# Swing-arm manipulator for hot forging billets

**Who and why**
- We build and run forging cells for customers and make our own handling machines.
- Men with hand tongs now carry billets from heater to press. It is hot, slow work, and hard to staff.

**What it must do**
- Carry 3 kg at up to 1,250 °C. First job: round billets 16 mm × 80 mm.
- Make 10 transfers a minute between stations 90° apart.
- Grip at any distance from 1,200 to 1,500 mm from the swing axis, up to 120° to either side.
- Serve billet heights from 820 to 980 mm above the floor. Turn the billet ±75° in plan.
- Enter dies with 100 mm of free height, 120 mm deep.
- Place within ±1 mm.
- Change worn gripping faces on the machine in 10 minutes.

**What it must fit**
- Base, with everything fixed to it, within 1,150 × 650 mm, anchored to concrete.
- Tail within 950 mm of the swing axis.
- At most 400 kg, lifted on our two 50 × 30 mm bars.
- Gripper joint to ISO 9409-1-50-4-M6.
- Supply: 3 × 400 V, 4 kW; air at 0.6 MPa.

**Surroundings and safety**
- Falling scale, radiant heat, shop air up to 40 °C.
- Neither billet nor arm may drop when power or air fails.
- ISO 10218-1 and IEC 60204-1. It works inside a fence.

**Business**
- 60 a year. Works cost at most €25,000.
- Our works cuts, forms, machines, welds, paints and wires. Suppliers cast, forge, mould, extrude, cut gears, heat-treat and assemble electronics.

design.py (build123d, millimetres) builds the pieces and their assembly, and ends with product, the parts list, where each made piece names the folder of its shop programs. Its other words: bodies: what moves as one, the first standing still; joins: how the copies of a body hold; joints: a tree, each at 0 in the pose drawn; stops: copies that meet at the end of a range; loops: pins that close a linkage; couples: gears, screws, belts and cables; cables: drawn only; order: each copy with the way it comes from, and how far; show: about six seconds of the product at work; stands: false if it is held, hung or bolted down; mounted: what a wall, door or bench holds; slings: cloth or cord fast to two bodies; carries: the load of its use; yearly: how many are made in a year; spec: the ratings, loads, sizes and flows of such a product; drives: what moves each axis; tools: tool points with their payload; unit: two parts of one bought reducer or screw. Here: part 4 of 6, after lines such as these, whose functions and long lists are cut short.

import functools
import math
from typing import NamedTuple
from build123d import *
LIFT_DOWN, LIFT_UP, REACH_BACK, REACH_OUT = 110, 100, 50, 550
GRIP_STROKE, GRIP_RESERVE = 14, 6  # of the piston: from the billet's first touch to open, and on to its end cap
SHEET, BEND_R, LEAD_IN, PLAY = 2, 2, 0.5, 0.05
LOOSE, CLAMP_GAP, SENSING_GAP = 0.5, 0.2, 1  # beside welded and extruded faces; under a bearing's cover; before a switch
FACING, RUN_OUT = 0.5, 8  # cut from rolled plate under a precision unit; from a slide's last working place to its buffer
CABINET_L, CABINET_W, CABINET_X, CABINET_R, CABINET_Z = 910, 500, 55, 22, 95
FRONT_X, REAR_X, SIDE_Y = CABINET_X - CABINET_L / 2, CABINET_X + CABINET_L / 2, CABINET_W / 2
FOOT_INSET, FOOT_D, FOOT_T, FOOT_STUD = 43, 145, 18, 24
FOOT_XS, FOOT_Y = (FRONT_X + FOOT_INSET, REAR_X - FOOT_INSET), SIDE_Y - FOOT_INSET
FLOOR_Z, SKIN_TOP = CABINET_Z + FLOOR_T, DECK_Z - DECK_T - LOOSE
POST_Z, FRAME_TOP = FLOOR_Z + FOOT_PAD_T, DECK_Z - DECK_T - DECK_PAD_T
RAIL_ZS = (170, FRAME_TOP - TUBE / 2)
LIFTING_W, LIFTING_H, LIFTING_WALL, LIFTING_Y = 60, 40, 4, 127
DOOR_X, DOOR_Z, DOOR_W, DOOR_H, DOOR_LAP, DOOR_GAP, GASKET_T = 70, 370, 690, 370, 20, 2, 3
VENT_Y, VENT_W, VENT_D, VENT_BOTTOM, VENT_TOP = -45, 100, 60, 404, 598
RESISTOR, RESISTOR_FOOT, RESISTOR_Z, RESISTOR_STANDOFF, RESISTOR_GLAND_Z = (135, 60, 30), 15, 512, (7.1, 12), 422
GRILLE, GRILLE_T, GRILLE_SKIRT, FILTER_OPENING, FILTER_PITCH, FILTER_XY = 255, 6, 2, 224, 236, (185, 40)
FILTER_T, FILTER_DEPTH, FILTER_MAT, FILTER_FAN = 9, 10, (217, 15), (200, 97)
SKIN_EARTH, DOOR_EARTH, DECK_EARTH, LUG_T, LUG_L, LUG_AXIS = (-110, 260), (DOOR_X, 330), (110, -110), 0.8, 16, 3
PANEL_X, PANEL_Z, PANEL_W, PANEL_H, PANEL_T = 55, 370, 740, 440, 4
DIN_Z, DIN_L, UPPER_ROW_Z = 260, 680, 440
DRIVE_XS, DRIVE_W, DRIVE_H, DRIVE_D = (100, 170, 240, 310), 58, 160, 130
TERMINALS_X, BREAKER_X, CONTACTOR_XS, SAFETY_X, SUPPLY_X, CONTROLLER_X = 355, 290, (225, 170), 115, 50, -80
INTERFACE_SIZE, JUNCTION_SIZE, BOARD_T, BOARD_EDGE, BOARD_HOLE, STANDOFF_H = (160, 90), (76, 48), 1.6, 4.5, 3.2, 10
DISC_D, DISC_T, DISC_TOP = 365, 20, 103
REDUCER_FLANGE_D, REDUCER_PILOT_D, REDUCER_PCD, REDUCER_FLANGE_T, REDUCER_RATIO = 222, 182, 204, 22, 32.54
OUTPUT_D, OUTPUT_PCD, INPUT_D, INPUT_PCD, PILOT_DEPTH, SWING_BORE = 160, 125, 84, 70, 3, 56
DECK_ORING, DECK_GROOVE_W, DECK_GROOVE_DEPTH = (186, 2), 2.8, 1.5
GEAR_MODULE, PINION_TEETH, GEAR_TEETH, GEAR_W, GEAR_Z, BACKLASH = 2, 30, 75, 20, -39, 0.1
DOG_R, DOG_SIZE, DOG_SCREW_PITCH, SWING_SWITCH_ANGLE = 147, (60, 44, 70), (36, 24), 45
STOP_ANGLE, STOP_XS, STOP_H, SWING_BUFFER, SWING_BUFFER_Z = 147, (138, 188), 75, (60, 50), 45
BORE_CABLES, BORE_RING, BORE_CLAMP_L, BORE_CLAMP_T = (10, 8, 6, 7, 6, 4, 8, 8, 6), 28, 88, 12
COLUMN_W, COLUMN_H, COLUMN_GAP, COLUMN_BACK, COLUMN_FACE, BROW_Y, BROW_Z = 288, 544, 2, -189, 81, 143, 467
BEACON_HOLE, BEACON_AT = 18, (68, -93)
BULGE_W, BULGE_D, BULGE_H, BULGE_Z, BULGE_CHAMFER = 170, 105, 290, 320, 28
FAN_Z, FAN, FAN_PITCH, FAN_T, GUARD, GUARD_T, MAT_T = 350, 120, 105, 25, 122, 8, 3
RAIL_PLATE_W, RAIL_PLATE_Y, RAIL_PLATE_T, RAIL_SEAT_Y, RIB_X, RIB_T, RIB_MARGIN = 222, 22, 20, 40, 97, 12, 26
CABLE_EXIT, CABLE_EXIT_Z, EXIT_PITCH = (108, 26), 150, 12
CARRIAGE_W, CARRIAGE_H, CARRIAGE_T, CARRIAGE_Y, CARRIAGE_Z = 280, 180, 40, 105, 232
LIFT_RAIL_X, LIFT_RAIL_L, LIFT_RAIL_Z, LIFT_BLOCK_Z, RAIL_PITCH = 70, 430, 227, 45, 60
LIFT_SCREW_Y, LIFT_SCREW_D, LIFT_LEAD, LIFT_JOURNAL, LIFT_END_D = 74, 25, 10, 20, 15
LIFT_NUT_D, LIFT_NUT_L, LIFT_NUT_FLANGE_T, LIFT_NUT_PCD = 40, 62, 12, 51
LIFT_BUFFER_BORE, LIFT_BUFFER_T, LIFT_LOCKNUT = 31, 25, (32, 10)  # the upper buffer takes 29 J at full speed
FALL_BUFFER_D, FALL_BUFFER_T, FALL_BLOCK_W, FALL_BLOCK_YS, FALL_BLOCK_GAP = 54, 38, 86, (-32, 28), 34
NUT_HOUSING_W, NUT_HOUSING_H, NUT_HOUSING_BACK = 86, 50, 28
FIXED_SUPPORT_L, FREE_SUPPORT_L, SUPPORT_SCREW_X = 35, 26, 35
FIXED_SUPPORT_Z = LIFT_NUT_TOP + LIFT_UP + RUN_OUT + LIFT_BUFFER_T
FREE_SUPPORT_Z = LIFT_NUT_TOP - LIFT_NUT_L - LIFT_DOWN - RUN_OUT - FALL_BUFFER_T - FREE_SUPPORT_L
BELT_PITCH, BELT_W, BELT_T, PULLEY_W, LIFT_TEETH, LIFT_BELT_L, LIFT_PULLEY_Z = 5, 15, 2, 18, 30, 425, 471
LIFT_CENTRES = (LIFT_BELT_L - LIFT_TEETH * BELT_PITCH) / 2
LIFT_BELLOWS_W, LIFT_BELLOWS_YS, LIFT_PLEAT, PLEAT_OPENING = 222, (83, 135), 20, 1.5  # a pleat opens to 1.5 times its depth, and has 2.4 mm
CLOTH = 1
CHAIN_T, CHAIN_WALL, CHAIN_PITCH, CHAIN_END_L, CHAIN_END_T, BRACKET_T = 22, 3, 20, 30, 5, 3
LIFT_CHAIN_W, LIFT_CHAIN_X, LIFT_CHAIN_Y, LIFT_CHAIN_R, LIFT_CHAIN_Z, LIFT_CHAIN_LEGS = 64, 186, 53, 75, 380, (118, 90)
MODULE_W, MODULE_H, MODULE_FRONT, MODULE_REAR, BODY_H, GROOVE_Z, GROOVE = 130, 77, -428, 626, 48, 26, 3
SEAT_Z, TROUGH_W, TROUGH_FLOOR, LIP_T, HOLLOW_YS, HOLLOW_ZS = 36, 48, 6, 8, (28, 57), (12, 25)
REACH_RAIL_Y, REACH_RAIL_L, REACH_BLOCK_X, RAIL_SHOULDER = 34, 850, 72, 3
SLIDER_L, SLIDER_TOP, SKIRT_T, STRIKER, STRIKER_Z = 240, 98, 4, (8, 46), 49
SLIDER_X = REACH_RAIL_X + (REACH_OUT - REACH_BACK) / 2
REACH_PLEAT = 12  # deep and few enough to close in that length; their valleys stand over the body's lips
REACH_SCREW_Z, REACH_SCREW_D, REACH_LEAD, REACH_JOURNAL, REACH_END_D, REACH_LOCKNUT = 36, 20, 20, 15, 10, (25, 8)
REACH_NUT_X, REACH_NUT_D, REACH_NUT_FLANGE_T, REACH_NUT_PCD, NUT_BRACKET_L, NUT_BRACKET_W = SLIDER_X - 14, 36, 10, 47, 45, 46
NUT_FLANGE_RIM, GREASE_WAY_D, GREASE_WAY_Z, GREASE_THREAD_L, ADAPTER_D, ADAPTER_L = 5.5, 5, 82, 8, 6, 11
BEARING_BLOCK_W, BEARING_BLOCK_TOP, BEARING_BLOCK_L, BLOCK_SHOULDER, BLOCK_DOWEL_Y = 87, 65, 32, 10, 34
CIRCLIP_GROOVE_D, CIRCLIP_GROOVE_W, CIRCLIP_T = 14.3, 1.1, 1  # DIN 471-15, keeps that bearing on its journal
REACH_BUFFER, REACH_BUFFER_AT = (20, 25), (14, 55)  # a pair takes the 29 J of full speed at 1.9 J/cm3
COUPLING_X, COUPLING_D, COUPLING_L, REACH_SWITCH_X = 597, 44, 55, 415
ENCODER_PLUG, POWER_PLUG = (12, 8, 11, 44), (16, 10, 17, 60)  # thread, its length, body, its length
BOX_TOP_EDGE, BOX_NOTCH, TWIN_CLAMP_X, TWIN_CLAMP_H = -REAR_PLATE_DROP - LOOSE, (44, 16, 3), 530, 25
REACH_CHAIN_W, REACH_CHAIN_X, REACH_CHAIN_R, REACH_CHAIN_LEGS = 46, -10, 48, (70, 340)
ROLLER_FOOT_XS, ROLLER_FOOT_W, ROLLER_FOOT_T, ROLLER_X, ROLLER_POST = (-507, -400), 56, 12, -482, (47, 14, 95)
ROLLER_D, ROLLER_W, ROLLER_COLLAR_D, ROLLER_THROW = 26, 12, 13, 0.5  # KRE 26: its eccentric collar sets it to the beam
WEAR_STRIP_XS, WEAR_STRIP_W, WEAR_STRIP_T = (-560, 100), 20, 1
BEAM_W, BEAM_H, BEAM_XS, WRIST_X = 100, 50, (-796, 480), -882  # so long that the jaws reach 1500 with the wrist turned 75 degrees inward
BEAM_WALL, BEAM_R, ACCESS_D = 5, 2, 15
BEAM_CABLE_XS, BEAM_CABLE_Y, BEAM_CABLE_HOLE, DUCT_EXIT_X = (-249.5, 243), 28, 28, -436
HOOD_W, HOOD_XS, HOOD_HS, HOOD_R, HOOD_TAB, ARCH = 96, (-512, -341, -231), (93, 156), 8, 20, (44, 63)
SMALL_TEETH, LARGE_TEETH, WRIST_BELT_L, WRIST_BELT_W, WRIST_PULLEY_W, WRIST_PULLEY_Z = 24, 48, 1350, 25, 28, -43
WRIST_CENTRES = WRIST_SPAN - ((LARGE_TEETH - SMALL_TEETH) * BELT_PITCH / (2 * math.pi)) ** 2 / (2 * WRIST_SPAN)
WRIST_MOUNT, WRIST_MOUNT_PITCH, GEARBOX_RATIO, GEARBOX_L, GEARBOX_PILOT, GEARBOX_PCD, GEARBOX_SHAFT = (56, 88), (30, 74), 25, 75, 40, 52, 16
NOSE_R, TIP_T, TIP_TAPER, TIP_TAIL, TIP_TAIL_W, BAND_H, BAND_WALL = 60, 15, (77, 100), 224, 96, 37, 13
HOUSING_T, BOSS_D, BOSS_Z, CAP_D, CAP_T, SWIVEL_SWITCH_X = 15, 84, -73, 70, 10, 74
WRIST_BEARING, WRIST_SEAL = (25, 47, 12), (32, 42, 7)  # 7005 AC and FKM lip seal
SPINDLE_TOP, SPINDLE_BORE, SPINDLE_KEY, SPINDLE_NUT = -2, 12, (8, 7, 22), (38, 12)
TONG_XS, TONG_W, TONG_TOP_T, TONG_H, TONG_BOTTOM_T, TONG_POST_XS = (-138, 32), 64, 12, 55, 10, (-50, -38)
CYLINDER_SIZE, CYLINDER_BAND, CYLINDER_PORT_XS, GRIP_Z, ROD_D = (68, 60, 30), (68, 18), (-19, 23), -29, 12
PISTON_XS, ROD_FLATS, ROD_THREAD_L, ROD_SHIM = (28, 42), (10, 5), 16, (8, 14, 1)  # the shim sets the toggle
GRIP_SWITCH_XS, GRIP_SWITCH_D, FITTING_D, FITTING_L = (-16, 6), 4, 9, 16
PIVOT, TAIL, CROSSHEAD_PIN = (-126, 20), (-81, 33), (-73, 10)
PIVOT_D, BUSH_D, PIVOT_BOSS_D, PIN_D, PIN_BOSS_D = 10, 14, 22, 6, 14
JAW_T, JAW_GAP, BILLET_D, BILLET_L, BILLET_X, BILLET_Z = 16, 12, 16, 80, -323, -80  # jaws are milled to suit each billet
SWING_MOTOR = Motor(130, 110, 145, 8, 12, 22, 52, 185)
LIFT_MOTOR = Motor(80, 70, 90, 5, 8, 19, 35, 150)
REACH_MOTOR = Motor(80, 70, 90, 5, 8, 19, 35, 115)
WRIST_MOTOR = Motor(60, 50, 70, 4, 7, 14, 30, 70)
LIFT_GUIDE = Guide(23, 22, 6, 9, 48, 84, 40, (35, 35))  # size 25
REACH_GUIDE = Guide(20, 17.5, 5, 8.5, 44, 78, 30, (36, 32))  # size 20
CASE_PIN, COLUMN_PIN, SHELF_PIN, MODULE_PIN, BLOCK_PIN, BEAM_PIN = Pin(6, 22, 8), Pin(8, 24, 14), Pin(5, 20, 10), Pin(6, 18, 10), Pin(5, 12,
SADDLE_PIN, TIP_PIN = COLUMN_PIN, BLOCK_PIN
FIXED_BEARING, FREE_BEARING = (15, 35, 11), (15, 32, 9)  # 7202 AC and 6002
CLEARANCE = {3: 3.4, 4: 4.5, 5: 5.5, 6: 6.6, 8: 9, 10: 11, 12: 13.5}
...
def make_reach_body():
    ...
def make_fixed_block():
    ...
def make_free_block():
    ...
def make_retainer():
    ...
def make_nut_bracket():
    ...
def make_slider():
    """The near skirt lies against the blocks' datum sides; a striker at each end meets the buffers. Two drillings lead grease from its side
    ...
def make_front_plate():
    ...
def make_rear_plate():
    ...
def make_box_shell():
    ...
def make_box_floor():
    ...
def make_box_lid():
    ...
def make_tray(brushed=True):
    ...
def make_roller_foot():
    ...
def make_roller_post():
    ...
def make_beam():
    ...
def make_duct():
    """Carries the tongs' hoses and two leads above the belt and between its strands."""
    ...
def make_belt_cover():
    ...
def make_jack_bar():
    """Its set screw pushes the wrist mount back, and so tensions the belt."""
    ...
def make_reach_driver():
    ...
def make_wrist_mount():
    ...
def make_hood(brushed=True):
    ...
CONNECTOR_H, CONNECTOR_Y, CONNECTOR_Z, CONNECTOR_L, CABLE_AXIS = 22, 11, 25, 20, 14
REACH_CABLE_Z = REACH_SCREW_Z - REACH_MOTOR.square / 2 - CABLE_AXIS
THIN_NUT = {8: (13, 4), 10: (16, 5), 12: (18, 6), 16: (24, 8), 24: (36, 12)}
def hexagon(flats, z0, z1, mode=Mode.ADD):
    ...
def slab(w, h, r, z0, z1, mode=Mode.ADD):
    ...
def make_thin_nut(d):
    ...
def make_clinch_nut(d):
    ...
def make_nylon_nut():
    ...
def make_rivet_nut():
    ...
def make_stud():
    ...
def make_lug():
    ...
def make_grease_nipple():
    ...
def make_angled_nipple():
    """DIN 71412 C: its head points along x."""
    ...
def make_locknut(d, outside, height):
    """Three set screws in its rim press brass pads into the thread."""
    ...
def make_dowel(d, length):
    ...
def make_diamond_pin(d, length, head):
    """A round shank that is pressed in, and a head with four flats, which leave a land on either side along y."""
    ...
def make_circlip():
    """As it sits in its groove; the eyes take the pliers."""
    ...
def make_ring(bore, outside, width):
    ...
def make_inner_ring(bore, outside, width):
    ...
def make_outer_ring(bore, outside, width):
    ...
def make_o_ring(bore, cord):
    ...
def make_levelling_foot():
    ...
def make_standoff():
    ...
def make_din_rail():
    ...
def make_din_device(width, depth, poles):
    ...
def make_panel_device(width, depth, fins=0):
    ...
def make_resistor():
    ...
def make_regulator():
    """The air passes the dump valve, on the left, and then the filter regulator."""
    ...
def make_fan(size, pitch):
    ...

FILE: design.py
def make_fan_guard():
    with BuildPart() as guard:
        slab(GUARD, GUARD, 5, 0, GUARD_T)
        with BuildSketch() as rings:
            for r in range(54, 10, -8):
                Circle(r)
                Circle(r - 3, mode=CUT)
            with PolarLocations(0, 2, 0, 180):
                Rectangle(GUARD, 5, mode=CUT)
        extrude(rings.sketch, amount=GUARD_T, mode=CUT)
        barrel(GUARD - 6, 0, MAT_T, mode=CUT)
        sunk(GUARD_AT, GUARD_SCREWS)
    return guard.part


def make_filter(fan=False):
    """A frame with a tray for the mat, and a groove in its rim for the grille's catches."""
    rim, (fan_d, fan_depth) = GRILLE - 2 * GRILLE_SKIRT - LOOSE, FILTER_FAN
    with BuildPart() as frame:
        slab(rim, rim, 3, 0, FILTER_T)
        slab(FILTER_OPENING - 1, FILTER_OPENING - 1, 3, -FILTER_DEPTH, 0)
        slab(FILTER_MAT[0], FILTER_MAT[0], 1, FILTER_T - FILTER_MAT[1], FILTER_T, CUT)
        with Locations((0, 0, 3)), GridLocations(0, rim, 1, 2):
            Box(rim / 2, 2, 2, mode=CUT)
        if fan:
            barrel(fan_d, -fan_depth, -FILTER_DEPTH)
        barrel(fan_d - 6, 2 - fan_depth, 0, mode=CUT)
        with Locations((0, 0, -FILTER_DEPTH)), PolarLocations(0, 2, 45, 180):
            Box(fan_d, 4, FILTER_DEPTH + FILTER_T - FILTER_MAT[1], align=ON_BASE)
        if fan:
            barrel(0.35 * fan_d, -fan_depth, -0.3 * fan_depth)
            with Locations((0, 0, -fan_depth / 2)), PolarLocations(0.3 * fan_d, 7):
                Box(0.3 * fan_d, 0.2 * fan_d, 2, rotation=(35, 0, 0))
            with BuildSketch(Plane.XY.offset(-fan_depth)):
                for r in range(fan_d // 2 - 4, 40, -8):
                    Circle(r)
                    Circle(r - 6, mode=CUT)
                with PolarLocations(0, 2, 0, 180):
                    Rectangle(fan_d, 5, mode=CUT)
            extrude(amount=2, mode=CUT)
        tapped(INLET_AT, FILTER_SCREWS.first(4), past=1)
    return frame.part


def make_filter_mat():
    with BuildPart() as mat:
        slab(FILTER_MAT[0], FILTER_MAT[0], 1, FILTER_T - FILTER_MAT[1], FILTER_T)
    return mat.part


def make_filter_grille():
    """It clips over the frame from outside, and comes off by hand for a new mat."""
    inside = GRILLE - 2 * GRILLE_SKIRT
    with BuildPart() as grille:
        slab(GRILLE, GRILLE, 5, 1, FILTER_T + GRILLE_T)
        slab(inside, inside, 3, 0, FILTER_T, CUT)
        with Locations((0, 0, 3)), GridLocations(0, inside, 1, 2):
            Box(GRILLE / 4, 1, 1, rotation=(45, 0, 0))
        with Locations((0, 0, FILTER_T + GRILLE_T / 2)), GridLocations(FILTER_MAT[0] / 2, 12, 2, 17):
            Box(FILTER_MAT[0] / 2 - 4, 7, 2.5 * GRILLE_T, rotation=(35, 0, 0), mode=CUT)
    return grille.part


def make_mat(size):
    with BuildPart() as mat:
        barrel(size - 6, 0, MAT_T)
    return mat.part


def make_door_gasket():
    with BuildPart() as gasket:
        slab(DOOR_W - 2, DOOR_H - 2, 9, -GASKET_T, 0)
        slab(DOOR_W - 2 * DOOR_LAP + 2, DOOR_H - 2 * DOOR_LAP + 2, 11, -GASKET_T, 0, CUT)
        clear(DOOR_AT, DOOR_SCREWS)
    return gasket.part


def make_isolator():
    with BuildPart() as isolator:
        slab(60, 60, 3, -62, -SHEET)
        barrel(6, -SHEET, 5)
        tapped(ISOLATOR_AT, ISOLATOR_SCREWS)
    return isolator.part


def make_isolator_handle():
    with BuildPart() as handle:
        slab(64, 64, 5, 0, 6)
        barrel(36, 6, 14)
        slab(12, 50, 4, 14, 32)
        barrel(6, 0, 6, mode=CUT)
        clear(ISOLATOR_AT, ISOLATOR_SCREWS)
    return handle.part


def make_stop_button():
    with BuildPart() as button:
        turned((0, -16), (22, -16), (22, 0), (30, 0), (30, 10), (18, 10), (18, 18), (40, 18), (40, 26), (30, 32), (0, 33))
    return button.part


def make_release_button():
    with BuildPart() as button:
        turned((0, -16), (22, -16), (22, 0), (30, 0), (30, 18), (25, 18), (25, 8), (23, 8), (23, 11), (0, 11))
    return button.part


def make_rescue_socket():
    with BuildPart() as socket:
        turned((0, -ENCODER_PLUG[1]), (12, -ENCODER_PLUG[1]), (12, 4), (14, 4), (14, 15), (0, 15))
        hexagon(16, 0, 3)
    return socket.part


def make_contact_block():
    with BuildPart() as contacts:
        slab(30, 40, 3, -48, -SHEET)
        barrel(22, -18, 0, mode=CUT)
    return contacts.part


def make_socket():
    with BuildPart() as socket:
        slab(34, 34, 3, 0, 3)
        barrel(23, -22, 18)
        barrel(17, 8, 18, mode=CUT)
        clear(PENDANT_AT, SOCKET_SCREWS.first(4))
    return socket.part


def make_gland():
    with BuildPart() as gland:
        hexagon(19, 0, 3.5)
        barrel(16, -8, 0)
        turned((0, 3.5), (15.2, 3.5), (15.2, 5.5), (21.2, 5.5), (21.2, 20), (15.2, 25), (0, 25))
        Hole(10 / 2)
    return gland.part


def make_round_grommet(hole, wall, blind=False):
    bore = hole - 2
    with BuildPart() as grommet:
        turned((bore, -wall - 1.5), (hole - 0.6, -wall - 1.5), (hole + 1, -wall), (hole, -wall), (hole, 0), (hole + 3, 0), (hole + 3, 1.5), (bore, 1.5))
        if blind:
            barrel(bore, 0, 1.5)
    return grommet.part


def make_edge_trim(width, height, r):
    with BuildPart() as trim:
        for z, inside, mode in ((2.5, -1.5, Mode.ADD), (SHEET / 2, 0, CUT)):
            with BuildSketch():
                RectangleRounded(width + 6, 2 * height + 6, r + 3)
                RectangleRounded(width + 2 * inside, 2 * (height + inside), r + inside, mode=CUT)
                split(bisect_by=Plane.ZX)
            extrude(amount=z, both=True, mode=mode)
    return trim.part


def make_bore_clamp():
    with BuildPart() as clamp:
        with BuildSketch():
            Circle(RAIL_PLATE_Y - 1)
            SlotOverall(BORE_CLAMP_L, 16)
        extrude(amount=BORE_CLAMP_T)
        for d, lane in zip(BORE_CABLES, BORE_LANES):
            barrel(d, 0, BORE_CLAMP_T, lane, mode=CUT)
        clear(BORE_CLAMP_AT, BORE_CLAMP_SCREWS)
    return clamp.part


def make_twin_clamp():
    with BuildPart() as clamp:
        slab(14, 52, 3, -TWIN_CLAMP_H, 0)
        for j, d in zip(BOTH, (8, 6)):
            barrel(d, -7, 7, facing(WORLD, (0, j * CONNECTOR_Y, REACH_CABLE_Z), REARWARD), mode=CUT)
        clear(TWIN_CLAMP_AT, TWIN_CLAMP_SCREWS)
    return clamp.part


def make_cable_grommet():
    length, width = CABLE_EXIT
    with BuildPart() as grommet:
        with BuildSketch():
            SlotOverall(length + 8, width + 8)
        extrude(amount=3)
        with BuildSketch():
            SlotOverall(length, width)
        extrude(amount=-SHEET)
        with BuildSketch(Plane.XY.offset(-SHEET)):
            SlotOverall(length + 1.5, width + 1.5)
        extrude(amount=-4, taper=15)
        with GridLocations(EXIT_PITCH, 0, 7, 1):
            Hole(9 / 2)
    return grommet.part


def make_beam_plug():
    with BuildPart() as plug:
        slab(BEAM_W, BEAM_H, BEAM_R, 0, 3)
        w, h = BEAM_W - 2 * BEAM_WALL, BEAM_H - 2 * BEAM_WALL
        block(span(w - 3), span(h - 3), (-12, 0))
        for z in (-3, -7, -11):
            block(span(w), span(h), span(1, z))  # ribs, as the tube bends them
        block(span(w - 7), span(h - 7), (-12, 0), CUT)
    return plug.part


def make_plug(thread, thread_l, d, length):
    with BuildPart() as plug:
        turned((0, -thread_l), (thread, -thread_l), (thread, 0), (thread + 3, 0), (thread + 3, 3), (d / 2, 4), (d / 2, 0.35 * length), (d, 0.45 * length), (d, 0.85 * length), (d - 3, 0.87 * length), (d - 3, length), (0, length))
    return plug.part


def make_switch(d, length):
    with BuildPart() as switch:
        barrel(d, -length, 0)
    return switch.part


def make_buffer(d, height, stud, stud_l):
    with BuildPart() as buffer:
        turned((0, -stud_l), (stud, -stud_l), (stud, 0), (d, 0), (d, height - 1), (d - 2, height), (0, height))
    return buffer.part


def rotor_room(motor):
    return 0.55 * motor.square, 45 - motor.length, -motor.flange - 6


def make_stator(motor):
    d, rear, front = rotor_room(motor)
    with BuildPart() as stator:
        slab(motor.square, motor.square, 4, -motor.length, 0)
        corners = circle_of(motor.pcd, 4, 0, 45)
        for x, y, _ in corners:
            relief = CAP_HEAD[motor.screw] / 2 + 1
            block((x - math.copysign(relief, x), 2 * x), (y - math.copysign(relief, y), 2 * y), (-motor.length, -motor.flange), CUT)
        barrel(CLEARANCE[motor.screw], -motor.flange, 0, *corners, mode=CUT)
        barrel(motor.pilot - PLAY, 0, 3)
        for j in BOTH:
            block((motor.square / 2, motor.square / 2 + CONNECTOR_H), span(16, j * CONNECTOR_Y), span(CONNECTOR_L, CONNECTOR_Z - motor.length))
        barrel(d + 1, rear - PLAY, front + PLAY, mode=CUT)
        barrel(motor.shaft + 2 * PLAY, rear - 25, 3, mode=CUT)
    return stator.part


def make_rotor(motor):
    d, rear, front = rotor_room(motor)
    with BuildPart() as rotor:
        turned((0, rear - 24), (motor.shaft, rear - 24), (motor.shaft, rear), (d, rear), (d, front), (motor.shaft, front), (motor.shaft, motor.shaft_l - 1), (motor.shaft - 2, motor.shaft_l), (0, motor.shaft_l))
        key(motor.shaft, 8, motor.shaft_l - 1)
    return rotor.part


def make_reducer_case():
    pilot, room, bore = REDUCER_PILOT_D - PLAY, OUTPUT_D + 2 * PLAY, INPUT_D + 2 * PLAY
    with BuildPart() as case:
        turned((bore, -10), (pilot, -10), (pilot, -FACING), (REDUCER_FLANGE_D, -FACING), (REDUCER_FLANGE_D, REDUCER_FLANGE_T), (pilot, REDUCER_FLANGE_T), (pilot, 68), (room, 68), (room, 50), (room + 10, 50), (room + 10, 30), (room, 30), (room, 12), (bore, 12))
        clear(DECK, REDUCER_SCREWS)
    return case.part


def make_reducer_output():
    top, pilot, room = DISC_TOP - DISC_T + PILOT_DEPTH, OUTPUT_D - PLAY, INPUT_D + 2 * PLAY
    with BuildPart() as output:
        turned((room, 12 + PLAY), (OUTPUT_D, 12 + PLAY), (OUTPUT_D, 30 + PLAY), (OUTPUT_D + 10, 30 + PLAY), (OUTPUT_D + 10, 50 - PLAY), (pilot, 50 - PLAY), (pilot, top), (SWING_BORE, top), (SWING_BORE, 45), (room, 45), (room, 30), (room + 12, 30), (room + 12, 20), (room, 20))
        tapped(COLUMN * Pos(0, 0, -DISC_TOP), DISC_SCREWS)
    return output.part


def make_reducer_input():
    foot = GEAR_Z + GEAR_W - PILOT_DEPTH
    with BuildPart() as shaft:
        turned((SWING_BORE, foot), (INPUT_D - 2, foot), (INPUT_D, foot + 1), (INPUT_D, 20 + PLAY), (INPUT_D + 12, 20 + PLAY), (INPUT_D + 12, 30 - PLAY), (INPUT_D, 30 - PLAY), (INPUT_D, 44), (SWING_BORE, 44))
        tapped(DECK, GEAR_SCREWS)
    return shaft.part


def rail_section(guide, play=0):
    w, h = guide.rail_w / 2 + play, guide.rail_h
    return outline(*mirrored((w, 0), (w, 0.3 * h), (w - 2.5, 0.42 * h), (w - 2.5, 0.6 * h), (w, 0.72 * h), (w, h + play)))


def make_guide_rail(guide, length, rail_screws, at):
    with BuildPart() as rail:
        extrude(Plane.YZ * rail_section(guide), amount=length / 2, both=True)
        sunk(at, rail_screws)
    return rail.part


def make_guide_block(guide):
    with BuildPart() as carriage:
        block(span(guide.block_l - 22), span(guide.block_w), (5, guide.height))
        block(span(guide.block_l), span(guide.block_w - 2), (5, guide.height - 1))
        extrude(Plane.YZ * rail_section(guide, PLAY / 2), amount=guide.block_l / 2, both=True, mode=CUT)
        barrel(guide.screw, -8, 0, *corners_of(*guide.holes, guide.height), mode=CUT)
    return carriage.part


LIFT_THREAD_TOP = FIXED_SUPPORT_Z + FIXED_SUPPORT_L + LIFT_LOCKNUT[1] + 2


def make_lift_screw():
    lower, nut_top, top = FREE_SUPPORT_Z + FREE_SUPPORT_L, LIFT_THREAD_TOP, LIFT_PULLEY_Z + PULLEY_W + 7
    with BuildPart() as screw:
        turned((0, FREE_SUPPORT_Z), (LIFT_JOURNAL, FREE_SUPPORT_Z), (LIFT_JOURNAL, lower), (LIFT_SCREW_D, lower), (LIFT_SCREW_D, FIXED_SUPPORT_Z), (LIFT_JOURNAL, FIXED_SUPPORT_Z), (LIFT_JOURNAL, nut_top), (LIFT_JOURNAL - 1.5, nut_top), (LIFT_JOURNAL - 1.5, LIFT_PULLEY_Z), (LIFT_END_D, LIFT_PULLEY_Z), (LIFT_END_D, top), (0, top))
        key(LIFT_END_D, LIFT_PULLEY_Z + 2, top)
    return screw.part


REACH_THREAD_XS = FREE_BLOCK_X - BLOCK_SHOULDER, FIXED_BLOCK_X + BLOCK_SHOULDER
REACH_LOCKNUT_X = FIXED_BLOCK_X + BEARING_BLOCK_L


def make_reach_screw():
    (front, rear), nut_end, end = REACH_THREAD_XS, REACH_LOCKNUT_X + 12, COUPLING_X + 22
    groove = front - FREE_BEARING[2]
    with BuildPart() as screw:
        turned((0, front - 12), (REACH_JOURNAL, front - 12), (REACH_JOURNAL, front), (REACH_SCREW_D, front), (REACH_SCREW_D, rear), (REACH_JOURNAL, rear), (REACH_JOURNAL, nut_end), (REACH_END_D, nut_end), (REACH_END_D, end), (0, end))
        turned((CIRCLIP_GROOVE_D, groove), (REACH_SCREW_D, groove), (REACH_SCREW_D, groove - CIRCLIP_GROOVE_W), (CIRCLIP_GROOVE_D, groove - CIRCLIP_GROOVE_W), mode=CUT)
        key(REACH_END_D, COUPLING_X + 2, end)
    return screw.part


def make_ball_nut(screw_d, d, length, flange_t, pcd):
    """With the flange of DIN 69051-5, form B, and an M6 grease port in its rim."""
    rim = pcd / 2 + NUT_FLANGE_RIM
    with BuildPart() as nut:
        barrel(2 * rim, 0, flange_t)
        for j in BOTH:
            block(span(2 * pcd), (j * (d / 2 + 4), j * pcd), (0, flange_t), CUT)
        barrel(d - PLAY, flange_t - length, 0)
        Hole(screw_d / 2 + PLAY)
        barrel(CLEARANCE[6], 0, flange_t, *circle_of(pcd, 4, 0, 45), mode=CUT)
        turned((0, 0), (2.5, 0), (2.5, rim - 7), (6, rim - 7), (6, rim), (0, rim), place=facing(WORLD, (0, 0, flange_t / 2), REARWARD), mode=CUT)
    return nut.part


def make_grease_adapter():
    d = ADAPTER_D - PLAY
    with BuildPart() as adapter:
        turned((2.5, -5.5), (6, -5.5), (6, 0), (d, 0), (d, ADAPTER_L - LEAD_IN), (d - 1, ADAPTER_L), (2.5, ADAPTER_L))
        hexagon(3, ADAPTER_L - 3, ADAPTER_L, CUT)
    return adapter.part


def support_race(length, play=0):
    turned((LIFT_JOURNAL, 0), (30 + 2 * play, 0), (30 + 2 * play, 6 - play), (42 + 2 * play, 6 - play), (42 + 2 * play, length - 6 + play), (30 + 2 * play, length - 6 + play), (30 + 2 * play, length), (LIFT_JOURNAL, length), mode=CUT if play else Mode.ADD)


def make_support(length, hold_down, at):
    base = RAIL_SEAT_Y - LIFT_SCREW_Y
    with BuildPart() as support:
        with BuildSketch():
            add(outline(*mirrored((44, base), (44, 7), (27, 7), (27, 26))))
        extrude(amount=length)
        Hole(LIFT_JOURNAL / 2 + 1)
        support_race(length, PLAY)
        clear(at, hold_down)
    return support.part


def make_support_race(length):
    with BuildPart() as race:
        support_race(length)
    return race.part


def pulley_r(count):
    return count * BELT_PITCH / (2 * math.pi) - 0.57


def make_pulley(count, shaft, width, hub=0):
    """With a hub it has two flanges; without, only the lower one, and a thread for the swivel's dog."""
    r = pulley_r(count)
    with BuildPart() as pulley:
        with BuildSketch():
            Circle(r)
            with PolarLocations(r - 0.6, count):
                Circle(1.5, mode=CUT)
        extrude(amount=width)
        barrel(2 * r + 6, 0, 1)
        if hub:
            barrel(2 * r + 6, width - 1, width)
            barrel(hub, width, width + 7)
            barrel(4, 0, hub, facing(WORLD, (0, 0, width + 3.5), REARWARD), mode=CUT)
        else:
            tapped(LARGE_PULLEY_AT, SWIVEL_DOG)
        keyway(shaft, 0, width + 7)
    return pulley.part


def belt_loop(r0, r1, centres):
    sine = (r0 - r1) / centres
    cosine = math.sqrt(1 - sine * sine)
    with BuildSketch() as loop:
        Circle(r0)
        with Locations((centres, 0)):
            Circle(r1)
        add(outline((r0 * sine, -r0 * cosine), (centres + r1 * sine, -r1 * cosine), (centres + r1 * sine, r1 * cosine), (r0 * sine, r0 * cosine)))
    return loop.sketch


def make_belt(first, second, centres, width):
    r0, r1 = pulley_r(first), pulley_r(second)
    with BuildPart() as belt:
        extrude(belt_loop(r0 + BELT_T, r1 + BELT_T, centres) - belt_loop(r0, r1, centres), amount=width / 2, both=True)
    return belt.part

def make_coupling():
    with BuildPart() as coupling:
        barrel(COUPLING_D, 0, COUPLING_L)
        turned((COUPLING_D - 4, 23), (COUPLING_D, 23), (COUPLING_D, 31), (COUPLING_D - 4, 31), mode=CUT)
        keyway(REACH_END_D, 0, 23)
        keyway(REACH_MOTOR.shaft, 31, COUPLING_L)
        barrel(5, 0, COUPLING_D, *[facing(WORLD, (0, 0, z), REARWARD) for z in (10, 37)], mode=CUT)
    return coupling.part


def make_bellows(width, height, depth, length, stretch):
    def fold(z, inset, t=CLOTH):
        w, h = width / 2 - inset, height - inset
        return Pos(0, 0, z) * outline(*mirrored((w, h), (w, 0), (w - t, 0), (w - t, h - t)))

    count = 2 * math.ceil((length + stretch + RUN_OUT) / (PLEAT_OPENING * depth))
    with BuildPart() as bellows:
        loft([fold(CLOTH + (length - 2 * CLOTH) * k / count, depth * (k % 2)) for k in range(count + 1)], ruled=True)
        for z in (0, length - CLOTH):
            extrude(fold(z, 0, depth + CLOTH), amount=CLOTH, dir=UP)
    return bellows.part


def make_chain(width, r, legs):
    bend = round(math.pi * r / CHAIN_PITCH)
    links = [Pos(x, -r) for x in range(CHAIN_PITCH // 2, legs[0] - CHAIN_END_L, CHAIN_PITCH)] + [Pos(x, r) for x in range(CHAIN_PITCH // 2, legs[1], CHAIN_PITCH)]
    links += [Rot(0, 0, 180 * (k + 0.5) / bend) * Pos(0, r) for k in range(bend)]
    with BuildPart() as chain:
        with BuildSketch(Plane.XY.offset(-width / 2), Plane.XY.offset(width / 2 - CHAIN_WALL)):
            Circle(r + CHAIN_T / 2)
            Circle(r - CHAIN_T / 2, mode=CUT)
            Rectangle(2 * r, 4 * r, align=(Align.MIN, Align.CENTER), mode=CUT)
            for j, leg in zip(BOTH, legs):
                with Locations((leg / 2, j * r)):
                    Rectangle(leg, CHAIN_T)
            with Locations(*links):
                Circle(3, mode=CUT)
        extrude(amount=CHAIN_WALL)
        with Locations(*links), GridLocations(0, CHAIN_T - CHAIN_WALL - 0.5, 1, 2):
            Box(8, CHAIN_WALL - 1, width - CHAIN_WALL)
        block((legs[0] - CHAIN_END_L, legs[0]), (-r - CHAIN_T / 2, CHAIN_END_T - r - CHAIN_T / 2), span(width))
        barrel(4, -CHAIN_END_T, 0, *[facing(WORLD, (legs[0] - CHAIN_END_L / 2, -r - CHAIN_T / 2, z), NEAR) for z in span(chain_screw_pitch(width))], mode=CUT)
    return chain.part


def make_chain_end(width):
    with BuildPart() as end:
        block(span(CHAIN_END_L), span(width + 2 * CHAIN_WALL), (-CHAIN_END_T - CHAIN_T + 3, 0))
        block(span(CHAIN_END_L), span(width + 0.4), (-CHAIN_END_T - CHAIN_T, 0.2 - CHAIN_END_T), CUT)
        with GridLocations(0, chain_screw_pitch(width), 1, 2):
            Hole(4 / 2)
    return end.part


def make_roller_stud():
    with BuildPart() as stud:
        barrel(ROLLER_COLLAR_D - PLAY, -10, 0, (ROLLER_THROW, 0))
        turned((0, -23), (10, -23), (10, 0), (18, 0), (18, 1), (14, 1), (14, ROLLER_W + 1), (18, ROLLER_W + 1), (18, ROLLER_W + 3), (0, ROLLER_W + 3))
        hexagon(5, ROLLER_W - 1, ROLLER_W + 3, CUT)
    return stud.part


def make_wear_strip():
    with BuildPart() as strip:
        block(WEAR_STRIP_XS, span(WEAR_STRIP_W, -ROLLER_W / 2 - 1), (-WEAR_STRIP_T, 0))
    return strip.part


def make_gearbox_case():
    with BuildPart() as case:
        barrel(WRIST_MOTOR.square, 0, GEARBOX_L - 24)
        slab(WRIST_MOTOR.square, WRIST_MOTOR.square, 4, GEARBOX_L - 24, GEARBOX_L)
        barrel(GEARBOX_PILOT - PLAY, -3, 0)
        turned((0, -3), (20.1, -3), (20.1, 12), (40.1, 12), (40.1, 42), (26.1, 42), (26.1, GEARBOX_L - 6), (20, GEARBOX_L - 6), (20, GEARBOX_L - 4), (WRIST_MOTOR.pilot, GEARBOX_L - 4), (WRIST_MOTOR.pilot, GEARBOX_L), (0, GEARBOX_L), mode=CUT)
        tapped(GEARBOX_AT, GEARBOX_SCREWS, WRIST_MOTOR_SCREWS)
    return case.part


def make_gearbox_output():
    with BuildPart() as output:
        turned((0, -45), (GEARBOX_SHAFT, -45), (GEARBOX_SHAFT, -4), (20, -4), (20, 12 + PLAY), (40, 12 + PLAY), (40, 42 - PLAY), (0, 42 - PLAY))
        key(GEARBOX_SHAFT, -44, -16)
    return output.part


def make_gearbox_input():
    with BuildPart() as hub:
        barrel(26, 42 + PLAY, GEARBOX_L - 6 - PLAY)
        keyway(WRIST_MOTOR.shaft, 44, GEARBOX_L)
    return hub.part


def make_spindle_key():
    with BuildPart() as parallel_key:
        with BuildSketch():
            SlotOverall(SPINDLE_KEY[2], SPINDLE_KEY[0], rotation=90)
        extrude(amount=-SPINDLE_KEY[1])
    return parallel_key.part


def make_detector():
    with BuildPart() as detector:
        block((-10, 40), (SHEET - HOOD_W / 2, 14), span(36))
        barrel(20, 0, 6, facing(WORLD, (-10, 0, 0), FORWARD))
        tapped(DETECTOR_AT, DETECTOR_SCREWS)
    return detector.part


def make_valve():
    with BuildPart() as valve:
        slab(70, 26, 2, 0, 30)
        for x in span(18):
            block(span(16, x), span(22), (30, 58))
        barrel(4, -5, 0, *[facing(WORLD, (-35, 4 * j - 6, 20), FORWARD) for j in BOTH], mode=CUT)  # push-in ports
        barrel(8, -5, 0, facing(WORLD, (8, 13, 18), FAR), mode=CUT)
        clear(VALVE, VALVE_SCREWS)
    return valve.part


def oval_bore(play, x0, x1, mode=Mode.ADD):
    with BuildSketch(Plane.YZ.offset(x0)) as bore:
        SlotOverall(50 - play, 18 - play)
    extrude(bore.sketch, amount=x1 - x0, mode=mode)


def make_cylinder():
    length, width, height = CYLINDER_SIZE
    with BuildPart() as cylinder:
        with BuildSketch(Plane.YZ):
            RectangleRounded(width, height, 1)
            RectangleRounded(*CYLINDER_BAND, 2)
        extrude(amount=length)
        oval_bore(0, PISTON_XS[0] - GRIP_RESERVE, PISTON_XS[1] + GRIP_STROKE, CUT)
        barrel(ROD_D + 2 * PLAY, 0, PISTON_XS[0], facing(WORLD, (0, 0, 0), REARWARD), mode=CUT)
        barrel(5, -6, 0, *within(CYLINDER_AT, PORT_PLUGS + FITTINGS), mode=CUT)
        with Locations(CYLINDER_AT.inverse() * GRIP_SWITCH_AT):
            Box(4 * length, GRIP_SWITCH_D, GRIP_SWITCH_D, mode=CUT)
        tapped(CYLINDER_AT, CYLINDER_SCREWS)
    return cylinder.part


def make_fitting():
    with BuildPart() as fitting:
        turned((2, -4), (5, -4), (5, 0), (FITTING_D, 0), (FITTING_D, FITTING_L - 3), (6, FITTING_L - 3), (6, FITTING_L - 1), (8, FITTING_L - 1), (8, FITTING_L), (4, FITTING_L), (4, 3), (2, 3))
    return fitting.part


def make_port_plug():
    with BuildPart() as plug:
        turned((0, -4), (5, -4), (5, 0), (8, 0), (8, 1), (0, 1))
        hexagon(2.5, -2, 1, CUT)
    return plug.part


def make_grip_switch():
    with BuildPart() as switch:
        block(GRIP_SWITCH_XS, span(GRIP_SWITCH_D), span(GRIP_SWITCH_D))
    return switch.part


ROD_L = TONG_POST_XS[1] - CROSSHEAD_PIN[0] - PIN_BOSS_D / 2 - ROD_SHIM[2]


def make_piston():
    flats, flats_l = ROD_FLATS
    with BuildPart() as piston:
        oval_bore(2 * PLAY, *PISTON_XS)
        barrel(ROD_D, -ROD_L, PISTON_XS[0], facing(WORLD, (0, 0, 0), REARWARD))
        for k in BOTH:
            block((-ROD_L, flats_l - ROD_L), span(ROD_D), (k * flats / 2, k * ROD_D), CUT)
        barrel(CROSSHEAD_SCREWS.d, -ROD_L, ROD_THREAD_L - ROD_L, facing(WORLD, (0, 0, 0), REARWARD), mode=CUT)
    return piston.part


def make_billet():
    with BuildPart() as billet:
        Cylinder(BILLET_D / 2, BILLET_L, align=ON_BASE)
    return billet.part


DIN_DEVICES = {"Terminal block": (50, 70, 4), "Breaker": (54, 70, 3), "Contactor": (45, 85, 4), "Safety relay": (45, 110, 4), "Power supply": (55, 115, 4), "Controller": (150, 80, 12)}
BELLOWS_H = LIFT_BELLOWS_YS[1] - LIFT_BELLOWS_YS[0]
REACH_BELLOWS = MODULE_W + 2 * (REACH_PLEAT + CLOTH - LIP_T), BEARING_BLOCK_TOP + REACH_PLEAT + CLOTH - BODY_H, REACH_PLEAT
SLIDER_XS, CARRIAGE_ZS = span(SLIDER_L, SLIDER_X), span(CARRIAGE_H, CARRIAGE_Z)
SWITCH_NUTS = [LIFT_SWITCH * Pos(0, 0, RAIL_PLATE_Y - LIFT_SCREW_Y + NUT_HOUSING_BACK + SENSING_GAP) * Rot(180, 0, 0), MODULE * Pos(REACH_SWITCH_X, 0, 0) * Rot(180, 0, 0), facing(WRIST, (SWIVEL_SWITCH_X, 0, -BAND_H - HOUSING_T), DOWN)]
SHELL_NUTS = [*behind(TOP_PANEL_SCREWS, 2 * SHEET), *behind(BACK_PANEL_SCREWS, 2 * SHEET), *behind(ANCHOR_SCREWS, BRACKET_T + SHEET)]
STANDOFFS = [place * Pos(0, 0, -BOARD_T) for s in (INTERFACE_SCREWS, COLUMN_BOARD_SCREWS, ARM_BOARD_SCREWS) for place in s.seats]


def placed(places, piece):
    return [place * piece for place in places]


if __name__ == "__main__":
    assembly = Compound(children=[
        COLUMN * Pos(0, LIFT_BELLOWS_YS[0], 0) * make_bellows(LIFT_BELLOWS_W, BELLOWS_H, LIFT_PLEAT, CARRIAGE_ZS[0], LIFT_UP),  # Lower bellows-1
        COLUMN * Pos(0, LIFT_BELLOWS_YS[0], CARRIAGE_ZS[1]) * make_bellows(LIFT_BELLOWS_W, BELLOWS_H, LIFT_PLEAT, BROW_Z - CARRIAGE_ZS[1], LIFT_DOWN),  # Upper bellows-1
        facing(MODULE, (MODULE_FRONT, 0, BODY_H + 1), REARWARD) * make_bellows(*REACH_BELLOWS, SLIDER_XS[0] - MODULE_FRONT, REACH_BACK),  # Front bellows-1
        facing(MODULE, (SLIDER_XS[1], 0, BODY_H + 1), REARWARD) * make_bellows(*REACH_BELLOWS, MODULE_REAR - SLIDER_XS[1], REACH_OUT),  # Rear bellows-1

        Pos(CABINET_X, 0, CABINET_Z) * make_floor(),  # Floor-1
        *placed([foot * Pos(0, 0, FLOOR_Z) for foot in FEET], make_foot_pad()),  # Foot pad
        *placed([foot * Pos(0, 0, (POST_Z + FRAME_TOP) / 2) for foot in FEET], make_post()),  # Post
        *placed([rail * Rot(0, 0, 180 * (k > 1)) for k, rail in enumerate(LONG_RAILS)], make_long_rail()),  # Long rail
        *placed([Pos(x, 0, RAIL_ZS[1]) for x in FOOT_XS], make_cross_rail()),  # Cross rail
        *placed([Pos(CABINET_X, j * LIFTING_Y, FLOOR_Z + LIFTING_H / 2) for j in BOTH], make_lifting_tube()),  # Lifting tube
        *placed(DECK_PADS, make_deck_pad()),  # Deck pad
        WORLD * make_front_skin(),  # Front skin-1
        WORLD * make_rear_skin(),  # Rear skin-1
        VENT_AT * make_vent_hood(),  # Vent hood-1
        *placed([Pos(REAR_X, VENT_Y, z) for z in (VENT_TOP - SHEET, VENT_BOTTOM)], make_vent_lid()),  # Vent lid
        *placed(behind(VENT_SCREWS, 2 * SHEET), make_clinch_nut(4)),  # Vent nut
        LOOP_BRACKET_AT * make_loop_bracket(),  # Loop bracket-1
        DOOR_AT * make_door(),  # Door-1
        DOOR_AT * make_door_gasket(),  # Door gasket-1
        INLET_AT * make_filter(fan=True),  # Filter fan-1
        INLET_AT * make_filter_mat(),  # Inlet mat-1
        INLET_AT * make_filter_grille(),  # Inlet grille-1
        OUTLET_AT * make_filter(),  # Outlet filter-1
        OUTLET_AT * make_filter_mat(),  # Outlet mat-1
        OUTLET_AT * make_filter_grille(),  # Outlet grille-1
        *placed(behind(DOOR_SCREWS, 2 * SHEET + DOOR_GAP), make_clinch_nut(5)),  # Door nut
        *placed(behind(SOCKET_SCREWS, 3 + SHEET), make_clinch_nut(3)),  # Socket nut
        *placed(behind(REGULATOR_SCREWS, 3 + SHEET), make_clinch_nut(4)),  # Regulator nut
        *placed([seat * Pos(0, 0, -PANEL_T) for seat in PANEL_SCREWS.seats], make_rivet_nut()),  # Rivet nut
        *placed(EARTH_STUDS, make_stud()),  # Earth stud
        *placed([*STUD_LUGS, PLATE_LUG, DECK_LUG, *COLUMN_LUGS], make_lug()),  # Earth lug
        *placed([lug * Pos(0, 0, LUG_T) for lug in STUD_LUGS], make_nylon_nut()),  # Earth nut
        *placed(FEET, make_levelling_foot()),  # Levelling foot
        *placed([foot * Pos(0, 0, CABINET_Z - THIN_NUT[FOOT_STUD][1]) for foot in FEET], make_thin_nut(FOOT_STUD)),  # Foot nut
        DECK * make_deck(),  # Deck-1
        TIE_AT * make_tie_bracket(),  # Tie bracket-1

        PANEL_AT * make_electrical_plate(),  # Electrical plate-1
        DIN_AT * make_din_rail(),  # Mounting rail-1
        on_panel(TERMINALS_X, DIN_Z) * make_din_device(*DIN_DEVICES["Terminal block"]),  # Terminal block-1
        on_panel(BREAKER_X, DIN_Z) * make_din_device(*DIN_DEVICES["Breaker"]),  # Breaker-1
        *placed([on_panel(x, DIN_Z) for x in CONTACTOR_XS], make_din_device(*DIN_DEVICES["Contactor"])),  # Contactor
        on_panel(SAFETY_X, DIN_Z) * make_din_device(*DIN_DEVICES["Safety relay"]),  # Safety relay-1
        on_panel(SUPPLY_X, DIN_Z) * make_din_device(*DIN_DEVICES["Power supply"]),  # Power supply-1
        on_panel(CONTROLLER_X, DIN_Z) * make_din_device(*DIN_DEVICES["Controller"]),  # Controller-1
        DRIVES[0] * make_panel_device(DRIVE_W - 12, DRIVE_D, 2),  # Wrist drive-1
        *placed(DRIVES[1:3], make_panel_device(DRIVE_W - 4, DRIVE_D, 3)),  # Axis drive
        DRIVES[3] * make_panel_device(DRIVE_W, DRIVE_D, 4),  # Swing drive-1
        FILTER_AT * make_panel_device(50, 75),  # Mains filter-1
        RESISTOR_AT * make_resistor(),  # Braking resistor-1
        *placed(RESISTOR_STANDOFFS, make_ring(RESISTOR_SCREWS.d, *RESISTOR_STANDOFF)),  # Resistor standoff
        *placed(RESISTOR_GLANDS, make_gland()),  # Resistor gland
        *placed([at * Pos(0, 0, -SHEET) * Rot(180, 0, 0) for at in RESISTOR_GLANDS], make_thin_nut(16)),  # Resistor gland nut
        REGULATOR_AT * make_regulator(),  # Filter regulator-1
        INTERFACE_AT * make_interface_board(),  # Interface board-1
        *placed([COLUMN_BOARD_AT, ARM_BOARD_AT], make_junction_board()),  # Junction board
        *placed(STANDOFFS, make_standoff()),  # Standoff
        ISOLATOR_AT * make_isolator(),  # Isolator-1
        ISOLATOR_AT * make_isolator_handle(),  # Isolator handle-1
        STOP_AT * make_stop_button(),  # Stop button-1
        STOP_AT * make_contact_block(),  # Stop contacts-1
        *placed(RELEASES, make_release_button()),  # Release button
        *placed(RELEASES, make_contact_block()),  # Release contacts
        RESCUE_AT * make_rescue_socket(),  # Rescue socket-1
        PENDANT_AT * make_socket(),  # Pendant socket-1
        LINE_AT * make_socket(),  # Line socket-1
        *placed(GLANDS, make_gland()),  # Gland
        *placed([at * Pos(0, 0, -SHEET) * Rot(180, 0, 0) for at in (*GLANDS, PLUGS[1])], make_thin_nut(16)),  # Gland nut

        DECK * Pos(0, 0, DECK_ORING[1] / 2 - DECK_GROOVE_DEPTH - FACING) * make_o_ring(*DECK_ORING),  # Reducer O-ring-1
        DECK * make_reducer_case(),  # Reducer case-1
        COLUMN * Pos(0, 0, -DISC_TOP) * make_reducer_output(),  # Reducer output-1
        DECK * make_reducer_input(),  # Reducer input-1
        GEAR_AT * make_centre_gear(),  # Centre gear-1
        PINION_AT * make_pinion(),  # Pinion-1
        CASE_AT * make_gear_case(),  # Gear case-1
        CASE_DOWELS[0] * make_dowel(*CASE_PIN[:2]),  # Case dowel-1
        CASE_DIAMOND_AT * make_diamond_pin(*CASE_PIN),  # Case diamond pin-1
        *placed([NIPPLE_AT, REACH_NIPPLE_AT], make_grease_nipple()),  # Grease nipple
        SWING_MOTOR_AT * make_stator(SWING_MOTOR),  # Swing motor-1
        SWING_MOTOR_AT * make_rotor(SWING_MOTOR),  # Swing rotor-1
        LINER_AT * make_bore_liner(),  # Bore liner-1
        DECK * make_swing_stop(),  # Swing stop-1
        *placed(STOP_DOWELS, make_dowel(10, 30)),  # Stop dowel
        *placed(SWING_BUFFERS, make_buffer(*SWING_BUFFER, 10, 12)),  # Swing buffer
        SWING_SWITCH_AT * make_switch(12, 60),  # Swing switch-1
        *placed([DECK * Rot(0, 0, SWING_SWITCH_ANGLE) * Pos(DOG_R, 0, 0), *[at * Pos(0, 0, -SHEET) * Rot(180, 0, 0) for at in (PLUGS[0], RESCUE_AT)]], make_thin_nut(12)),  # Fine nut
        *placed(DRUMS, make_drum_flange()),  # Drum flange
        *placed(DRUMS, make_drum_wall()),  # Drum wall
        *placed(DRUMS, make_drum_rim()),  # Drum rim
        COLUMN * make_disc(),  # Disc-1
        DOG_AT * make_swing_dog(),  # Swing dog-1

        COLUMN_DOWELS[0] * make_dowel(*COLUMN_PIN[:2]),  # Column dowel-1
        COLUMN_DIAMOND_AT * make_diamond_pin(*COLUMN_PIN),  # Column diamond pin-1
        COLUMN * make_column_foot(),  # Column foot-1
        *placed([BORE_CLAMP_AT, LOOP_CLAMP_AT], make_bore_clamp()),  # Bore clamp
        RAIL_PLATE_AT * make_rail_plate(),  # Rail plate-1
        *placed(RIBS, make_rib()),  # Rib
        COLUMN_TOP_AT * make_column_top(),  # Column top-1
        *placed(LIFT_RAILS, make_guide_rail(LIFT_GUIDE, LIFT_RAIL_L, LIFT_RAIL_SCREWS, LIFT_RAILS[0])),  # Lift rail
        *placed(LIFT_BLOCKS, make_guide_block(LIFT_GUIDE)),  # Lift block
        LIFT_AXIS * make_lift_screw(),  # Lift screw-1
        LIFT_NUT_AT * make_ball_nut(LIFT_SCREW_D, LIFT_NUT_D, LIFT_NUT_L, LIFT_NUT_FLANGE_T, LIFT_NUT_PCD),  # Lift nut-1

        LIFT_NIPPLE_AT * make_angled_nipple(),  # Angled nipple-1
        FIXED_SUPPORT_AT * make_support(FIXED_SUPPORT_L, FIXED_SUPPORT_SCREWS, FIXED_SUPPORT_AT),  # Fixed support-1
        FIXED_SUPPORT_AT * make_support_race(FIXED_SUPPORT_L),  # Fixed support race-1
        FREE_SUPPORT_AT * make_support(FREE_SUPPORT_L, FREE_SUPPORT_SCREWS, FREE_SUPPORT_AT),  # Free support-1
        FREE_SUPPORT_AT * make_support_race(FREE_SUPPORT_L),  # Free support race-1
        FIXED_SUPPORT_AT * Pos(0, 0, FIXED_SUPPORT_L) * make_locknut(LIFT_JOURNAL, *LIFT_LOCKNUT),  # Lift locknut-1
        FREE_SUPPORT_AT * Pos(0, 0, FREE_SUPPORT_L) * make_ring(LIFT_BUFFER_BORE, FALL_BUFFER_D, FALL_BUFFER_T),  # Fall buffer-1
        LIFT_AXIS * make_fall_block(),  # Fall block-1
        FIXED_SUPPORT_AT * Pos(0, 0, -LIFT_BUFFER_T) * make_ring(LIFT_BUFFER_BORE, LIFT_NUT_D, LIFT_BUFFER_T),  # Lift buffer-1
        LIFT_MOTOR_AT * make_lift_mount(),  # Lift mount-1
        LIFT_MOTOR_AT * Rot(0, 0, -90) * make_stator(LIFT_MOTOR),  # Lift motor-1
        LIFT_MOTOR_AT * make_rotor(LIFT_MOTOR),  # Lift rotor-1
        LIFT_PULLEYS[0] * make_pulley(LIFT_TEETH, LIFT_END_D, PULLEY_W, 36),  # Screw pulley-1
        LIFT_PULLEYS[1] * make_pulley(LIFT_TEETH, LIFT_MOTOR.shaft, PULLEY_W, 36),  # Motor pulley-1
        LIFT_PULLEYS[1] * Pos(0, 0, PULLEY_W / 2) * Rot(0, 0, 90) * make_belt(LIFT_TEETH, LIFT_TEETH, LIFT_CENTRES, BELT_W),  # Lift belt-1
        *placed([LIFT_SWITCH, REACH_SWITCH], make_switch(8, 40)),  # Limit switch
        *placed(SWITCH_NUTS, make_thin_nut(8)),  # Switch nut
        COLUMN * make_column_wrap(),  # Column wrap-1
        COLUMN * make_column_front(),  # Column front-1
        COLUMN * make_column_rear(),  # Column rear-1
        TOP_PANEL_AT * make_top_ledge(),  # Top ledge-1
        BACK_PANEL_AT * make_back_ledge(),  # Back ledge-1
        TOP_PANEL_AT * make_top_panel(),  # Top panel-1
        COLUMN * Pos(*BEACON_AT, COLUMN_H) * make_round_grommet(BEACON_HOLE, SHEET, blind=True),  # Blanking plug-1
        *placed(SHELL_NUTS, make_clinch_nut(4)),  # Shell nut
        BACK_PANEL_AT * make_back_panel(),  # Back panel-1
        BULGE_AT * make_fan_cover(),  # Fan cover-1
        *placed([BULGE_AT * Pos(i * (BULGE_W - SHEET) / 2, 0, 0) for i in BOTH], make_fan_cover_side()),  # Fan cover side
        COLUMN_FAN_AT * make_fan(FAN, FAN_PITCH),  # Column fan-1
        GUARD_AT * make_fan_guard(),  # Fan guard-1
        GUARD_AT * make_mat(GUARD),  # Guard mat-1
        *placed(behind(GUARD_SCREWS, GUARD_T - 3 + SHEET + FAN_T), make_nylon_nut()),  # Guard nut
        CABLE_EXIT_AT * make_cable_grommet(),  # Cable grommet-1
        LIFT_ANCHOR_AT * make_chain_anchor(),  # Chain anchor-1
        LIFT_CHAIN_AT * make_chain(LIFT_CHAIN_W, LIFT_CHAIN_R, LIFT_CHAIN_LEGS),  # Lift chain-1
        LIFT_CHAIN_END_AT * make_chain_end(LIFT_CHAIN_W),  # Lift chain end-1

        *placed(SADDLES, make_saddle()),  # Saddle
        SADDLE_DOWELS[0] * make_dowel(*SADDLE_PIN[:2]),  # Saddle dowel-1
        SADDLE_DIAMOND_AT * make_diamond_pin(*SADDLE_PIN),  # Saddle diamond pin-1
        NUT_HOUSING_AT * make_nut_housing(),  # Nut housing-1
        CARRIAGE * make_carriage_plate(),  # Carriage plate-1
        SHELF_AT * make_shelf(),  # Shelf-1
        *placed(GUSSETS, make_gusset()),  # Gusset
        SHELF_DOWELS[0] * make_dowel(*SHELF_PIN[:2]),  # Shelf dowel-1
        SHELF_DIAMOND_AT * make_diamond_pin(*SHELF_PIN),  # Shelf diamond pin-1
        MODULE_DOWELS[0] * make_dowel(*MODULE_PIN[:2]),  # Module dowel-1
        MODULE_DIAMOND_AT * make_diamond_pin(*MODULE_PIN),  # Module diamond pin-1
        LIFT_DRIVER_AT * make_lift_driver(),  # Lift driver-1
        MODULE * make_reach_body(),  # Reach body-1
        *placed(REACH_RAILS, make_guide_rail(REACH_GUIDE, REACH_RAIL_L, REACH_RAIL_SCREWS, REACH_RAILS[0])),  # Reach rail
        *placed(REACH_BLOCKS, make_guide_block(REACH_GUIDE)),  # Reach block
        on_reach_axis(0) * make_reach_screw(),  # Reach screw-1
        REACH_NUT_AT * make_ball_nut(REACH_SCREW_D, REACH_NUT_D, NUT_BRACKET_L + REACH_NUT_FLANGE_T, REACH_NUT_FLANGE_T, REACH_NUT_PCD),  # Reach nut-1
        NUT_BRACKET_AT * make_nut_bracket(),  # Nut bracket-1
        ADAPTER_AT * make_grease_adapter(),  # Grease adapter-1
        FIXED_BLOCK_AT * make_fixed_block(),  # Fixed block-1
        FREE_BLOCK_AT * make_free_block(),  # Free block-1
        *placed(BLOCK_DOWELS[::2], make_dowel(*BLOCK_PIN[:2])),  # Block dowel
        *placed(BLOCK_DIAMONDS, make_diamond_pin(*BLOCK_PIN)),  # Block diamond pin
        *placed(FIXED_BEARINGS, make_outer_ring(*FIXED_BEARING)),  # Fixed bearing outer
        *placed(FIXED_BEARINGS, make_inner_ring(*FIXED_BEARING)),  # Fixed bearing inner
        FREE_BEARING_AT * make_outer_ring(*FREE_BEARING),  # Free bearing outer-1
        FREE_BEARING_AT * make_inner_ring(*FREE_BEARING),  # Free bearing inner-1
        FREE_BEARING_AT * Pos(0, 0, -CIRCLIP_T) * make_circlip(),  # Circlip-1
        RETAINER_AT * make_retainer(),  # Retainer-1
        RETAINER_AT * make_locknut(REACH_JOURNAL, *REACH_LOCKNUT),  # Reach locknut-1
        *placed(REACH_BUFFERS, make_buffer(*REACH_BUFFER, 6, 10)),  # Reach buffer
        COUPLING_AT * make_coupling(),  # Coupling-1
        FRONT_PLATE_AT * make_front_plate(),  # Front plate-1
        REAR_PLATE_AT * make_rear_plate(),  # Rear plate-1
        REACH_MOTOR_AT * Rot(0, 0, 180) * make_stator(REACH_MOTOR),  # Reach motor-1
        REACH_MOTOR_AT * make_rotor(REACH_MOTOR),  # Reach rotor-1
        SLIDER_AT * make_slider(),  # Slider-1
        BOX_AT * make_box_shell(),  # Box shell-1
        BOX_AT * make_box_floor(),  # Box floor-1
        BOX_LID_AT * make_box_lid(),  # Box lid-1
        *placed(behind(BOX_LID_SCREWS, 2 * SHEET), make_clinch_nut(4)),  # Box nut
        TWIN_CLAMP_AT * make_twin_clamp(),  # Twin clamp-1
        PLUGS[0] * make_plug(*ENCODER_PLUG),  # Encoder plug-1
        PLUGS[1] * make_plug(*POWER_PLUG),  # Power plug-1
        TRAY_AT * make_tray(),  # Tray-1
        REACH_CHAIN_AT * make_chain(REACH_CHAIN_W, REACH_CHAIN_R, REACH_CHAIN_LEGS),  # Reach chain-1
        REACH_CHAIN_END_AT * make_chain_end(REACH_CHAIN_W),  # Reach chain end-1
        ROLLER_POST_AT * make_roller_foot(),  # Roller foot-1
        ROLLER_POST_AT * make_roller_post(),  # Roller post-1
        ROLLER_AT * make_roller_stud(),  # Roller stud-1
        ROLLER_AT * Pos(0, 0, -ROLLER_POST[1]) * Rot(180, 0, 0) * make_thin_nut(10),  # Roller nut-1
        ROLLER_AT * Pos(0, 0, 1 + PLAY) * make_ring(14 + PLAY, ROLLER_D, ROLLER_W - 2 * PLAY),  # Roller-1

        BEAM * make_beam(),  # Beam-1
        BEAM_DOWELS[0] * make_dowel(*BEAM_PIN[:2]),  # Beam dowel-1
        BEAM_DIAMOND_AT * make_diamond_pin(*BEAM_PIN),  # Beam diamond pin-1
        DUCT_AT * make_duct(),  # Duct-1
        *placed(DUCT_NUTS, make_clinch_nut(4)),  # Duct nut
        BELT_COVER_AT * make_belt_cover(),  # Belt cover-1
        JACK_BAR_AT * make_jack_bar(),  # Jack bar-1
        BEAM * Pos(0, 0, -BEAM_H) * make_wear_strip(),  # Wear strip-1
        facing(BEAM, (BEAM_XS[1], 0, -BEAM_H / 2), REARWARD) * make_beam_plug(),  # Beam plug-1
        *placed(BUSHINGS, make_round_grommet(BEAM_CABLE_HOLE, BEAM_WALL)),  # Cable bushing
        REACH_DRIVER_AT * make_reach_driver(),  # Reach driver-1
        WRIST_MOUNT_AT * make_wrist_mount(),  # Wrist mount-1
        GEARBOX_AT * make_gearbox_case(),  # Gearbox case-1
        GEARBOX_AT * make_gearbox_output(),  # Gearbox output-1
        GEARBOX_AT * make_gearbox_input(),  # Gearbox input-1
        WRIST_MOTOR_AT * make_stator(WRIST_MOTOR),  # Wrist motor-1
        WRIST_MOTOR_AT * make_rotor(WRIST_MOTOR),  # Wrist rotor-1
        SMALL_PULLEY_AT * make_pulley(SMALL_TEETH, GEARBOX_SHAFT, WRIST_PULLEY_W, 30),  # Small pulley-1
        LARGE_PULLEY_AT * make_pulley(LARGE_TEETH, WRIST_BEARING[0], WRIST_PULLEY_W),  # Large pulley-1
        WRIST * Pos(0, 0, WRIST_PULLEY_Z + WRIST_PULLEY_W / 2) * make_belt(LARGE_TEETH, SMALL_TEETH, WRIST_CENTRES, WRIST_BELT_W),  # Wrist belt-1
        HOOD_AT * make_hood(),  # Hood-1
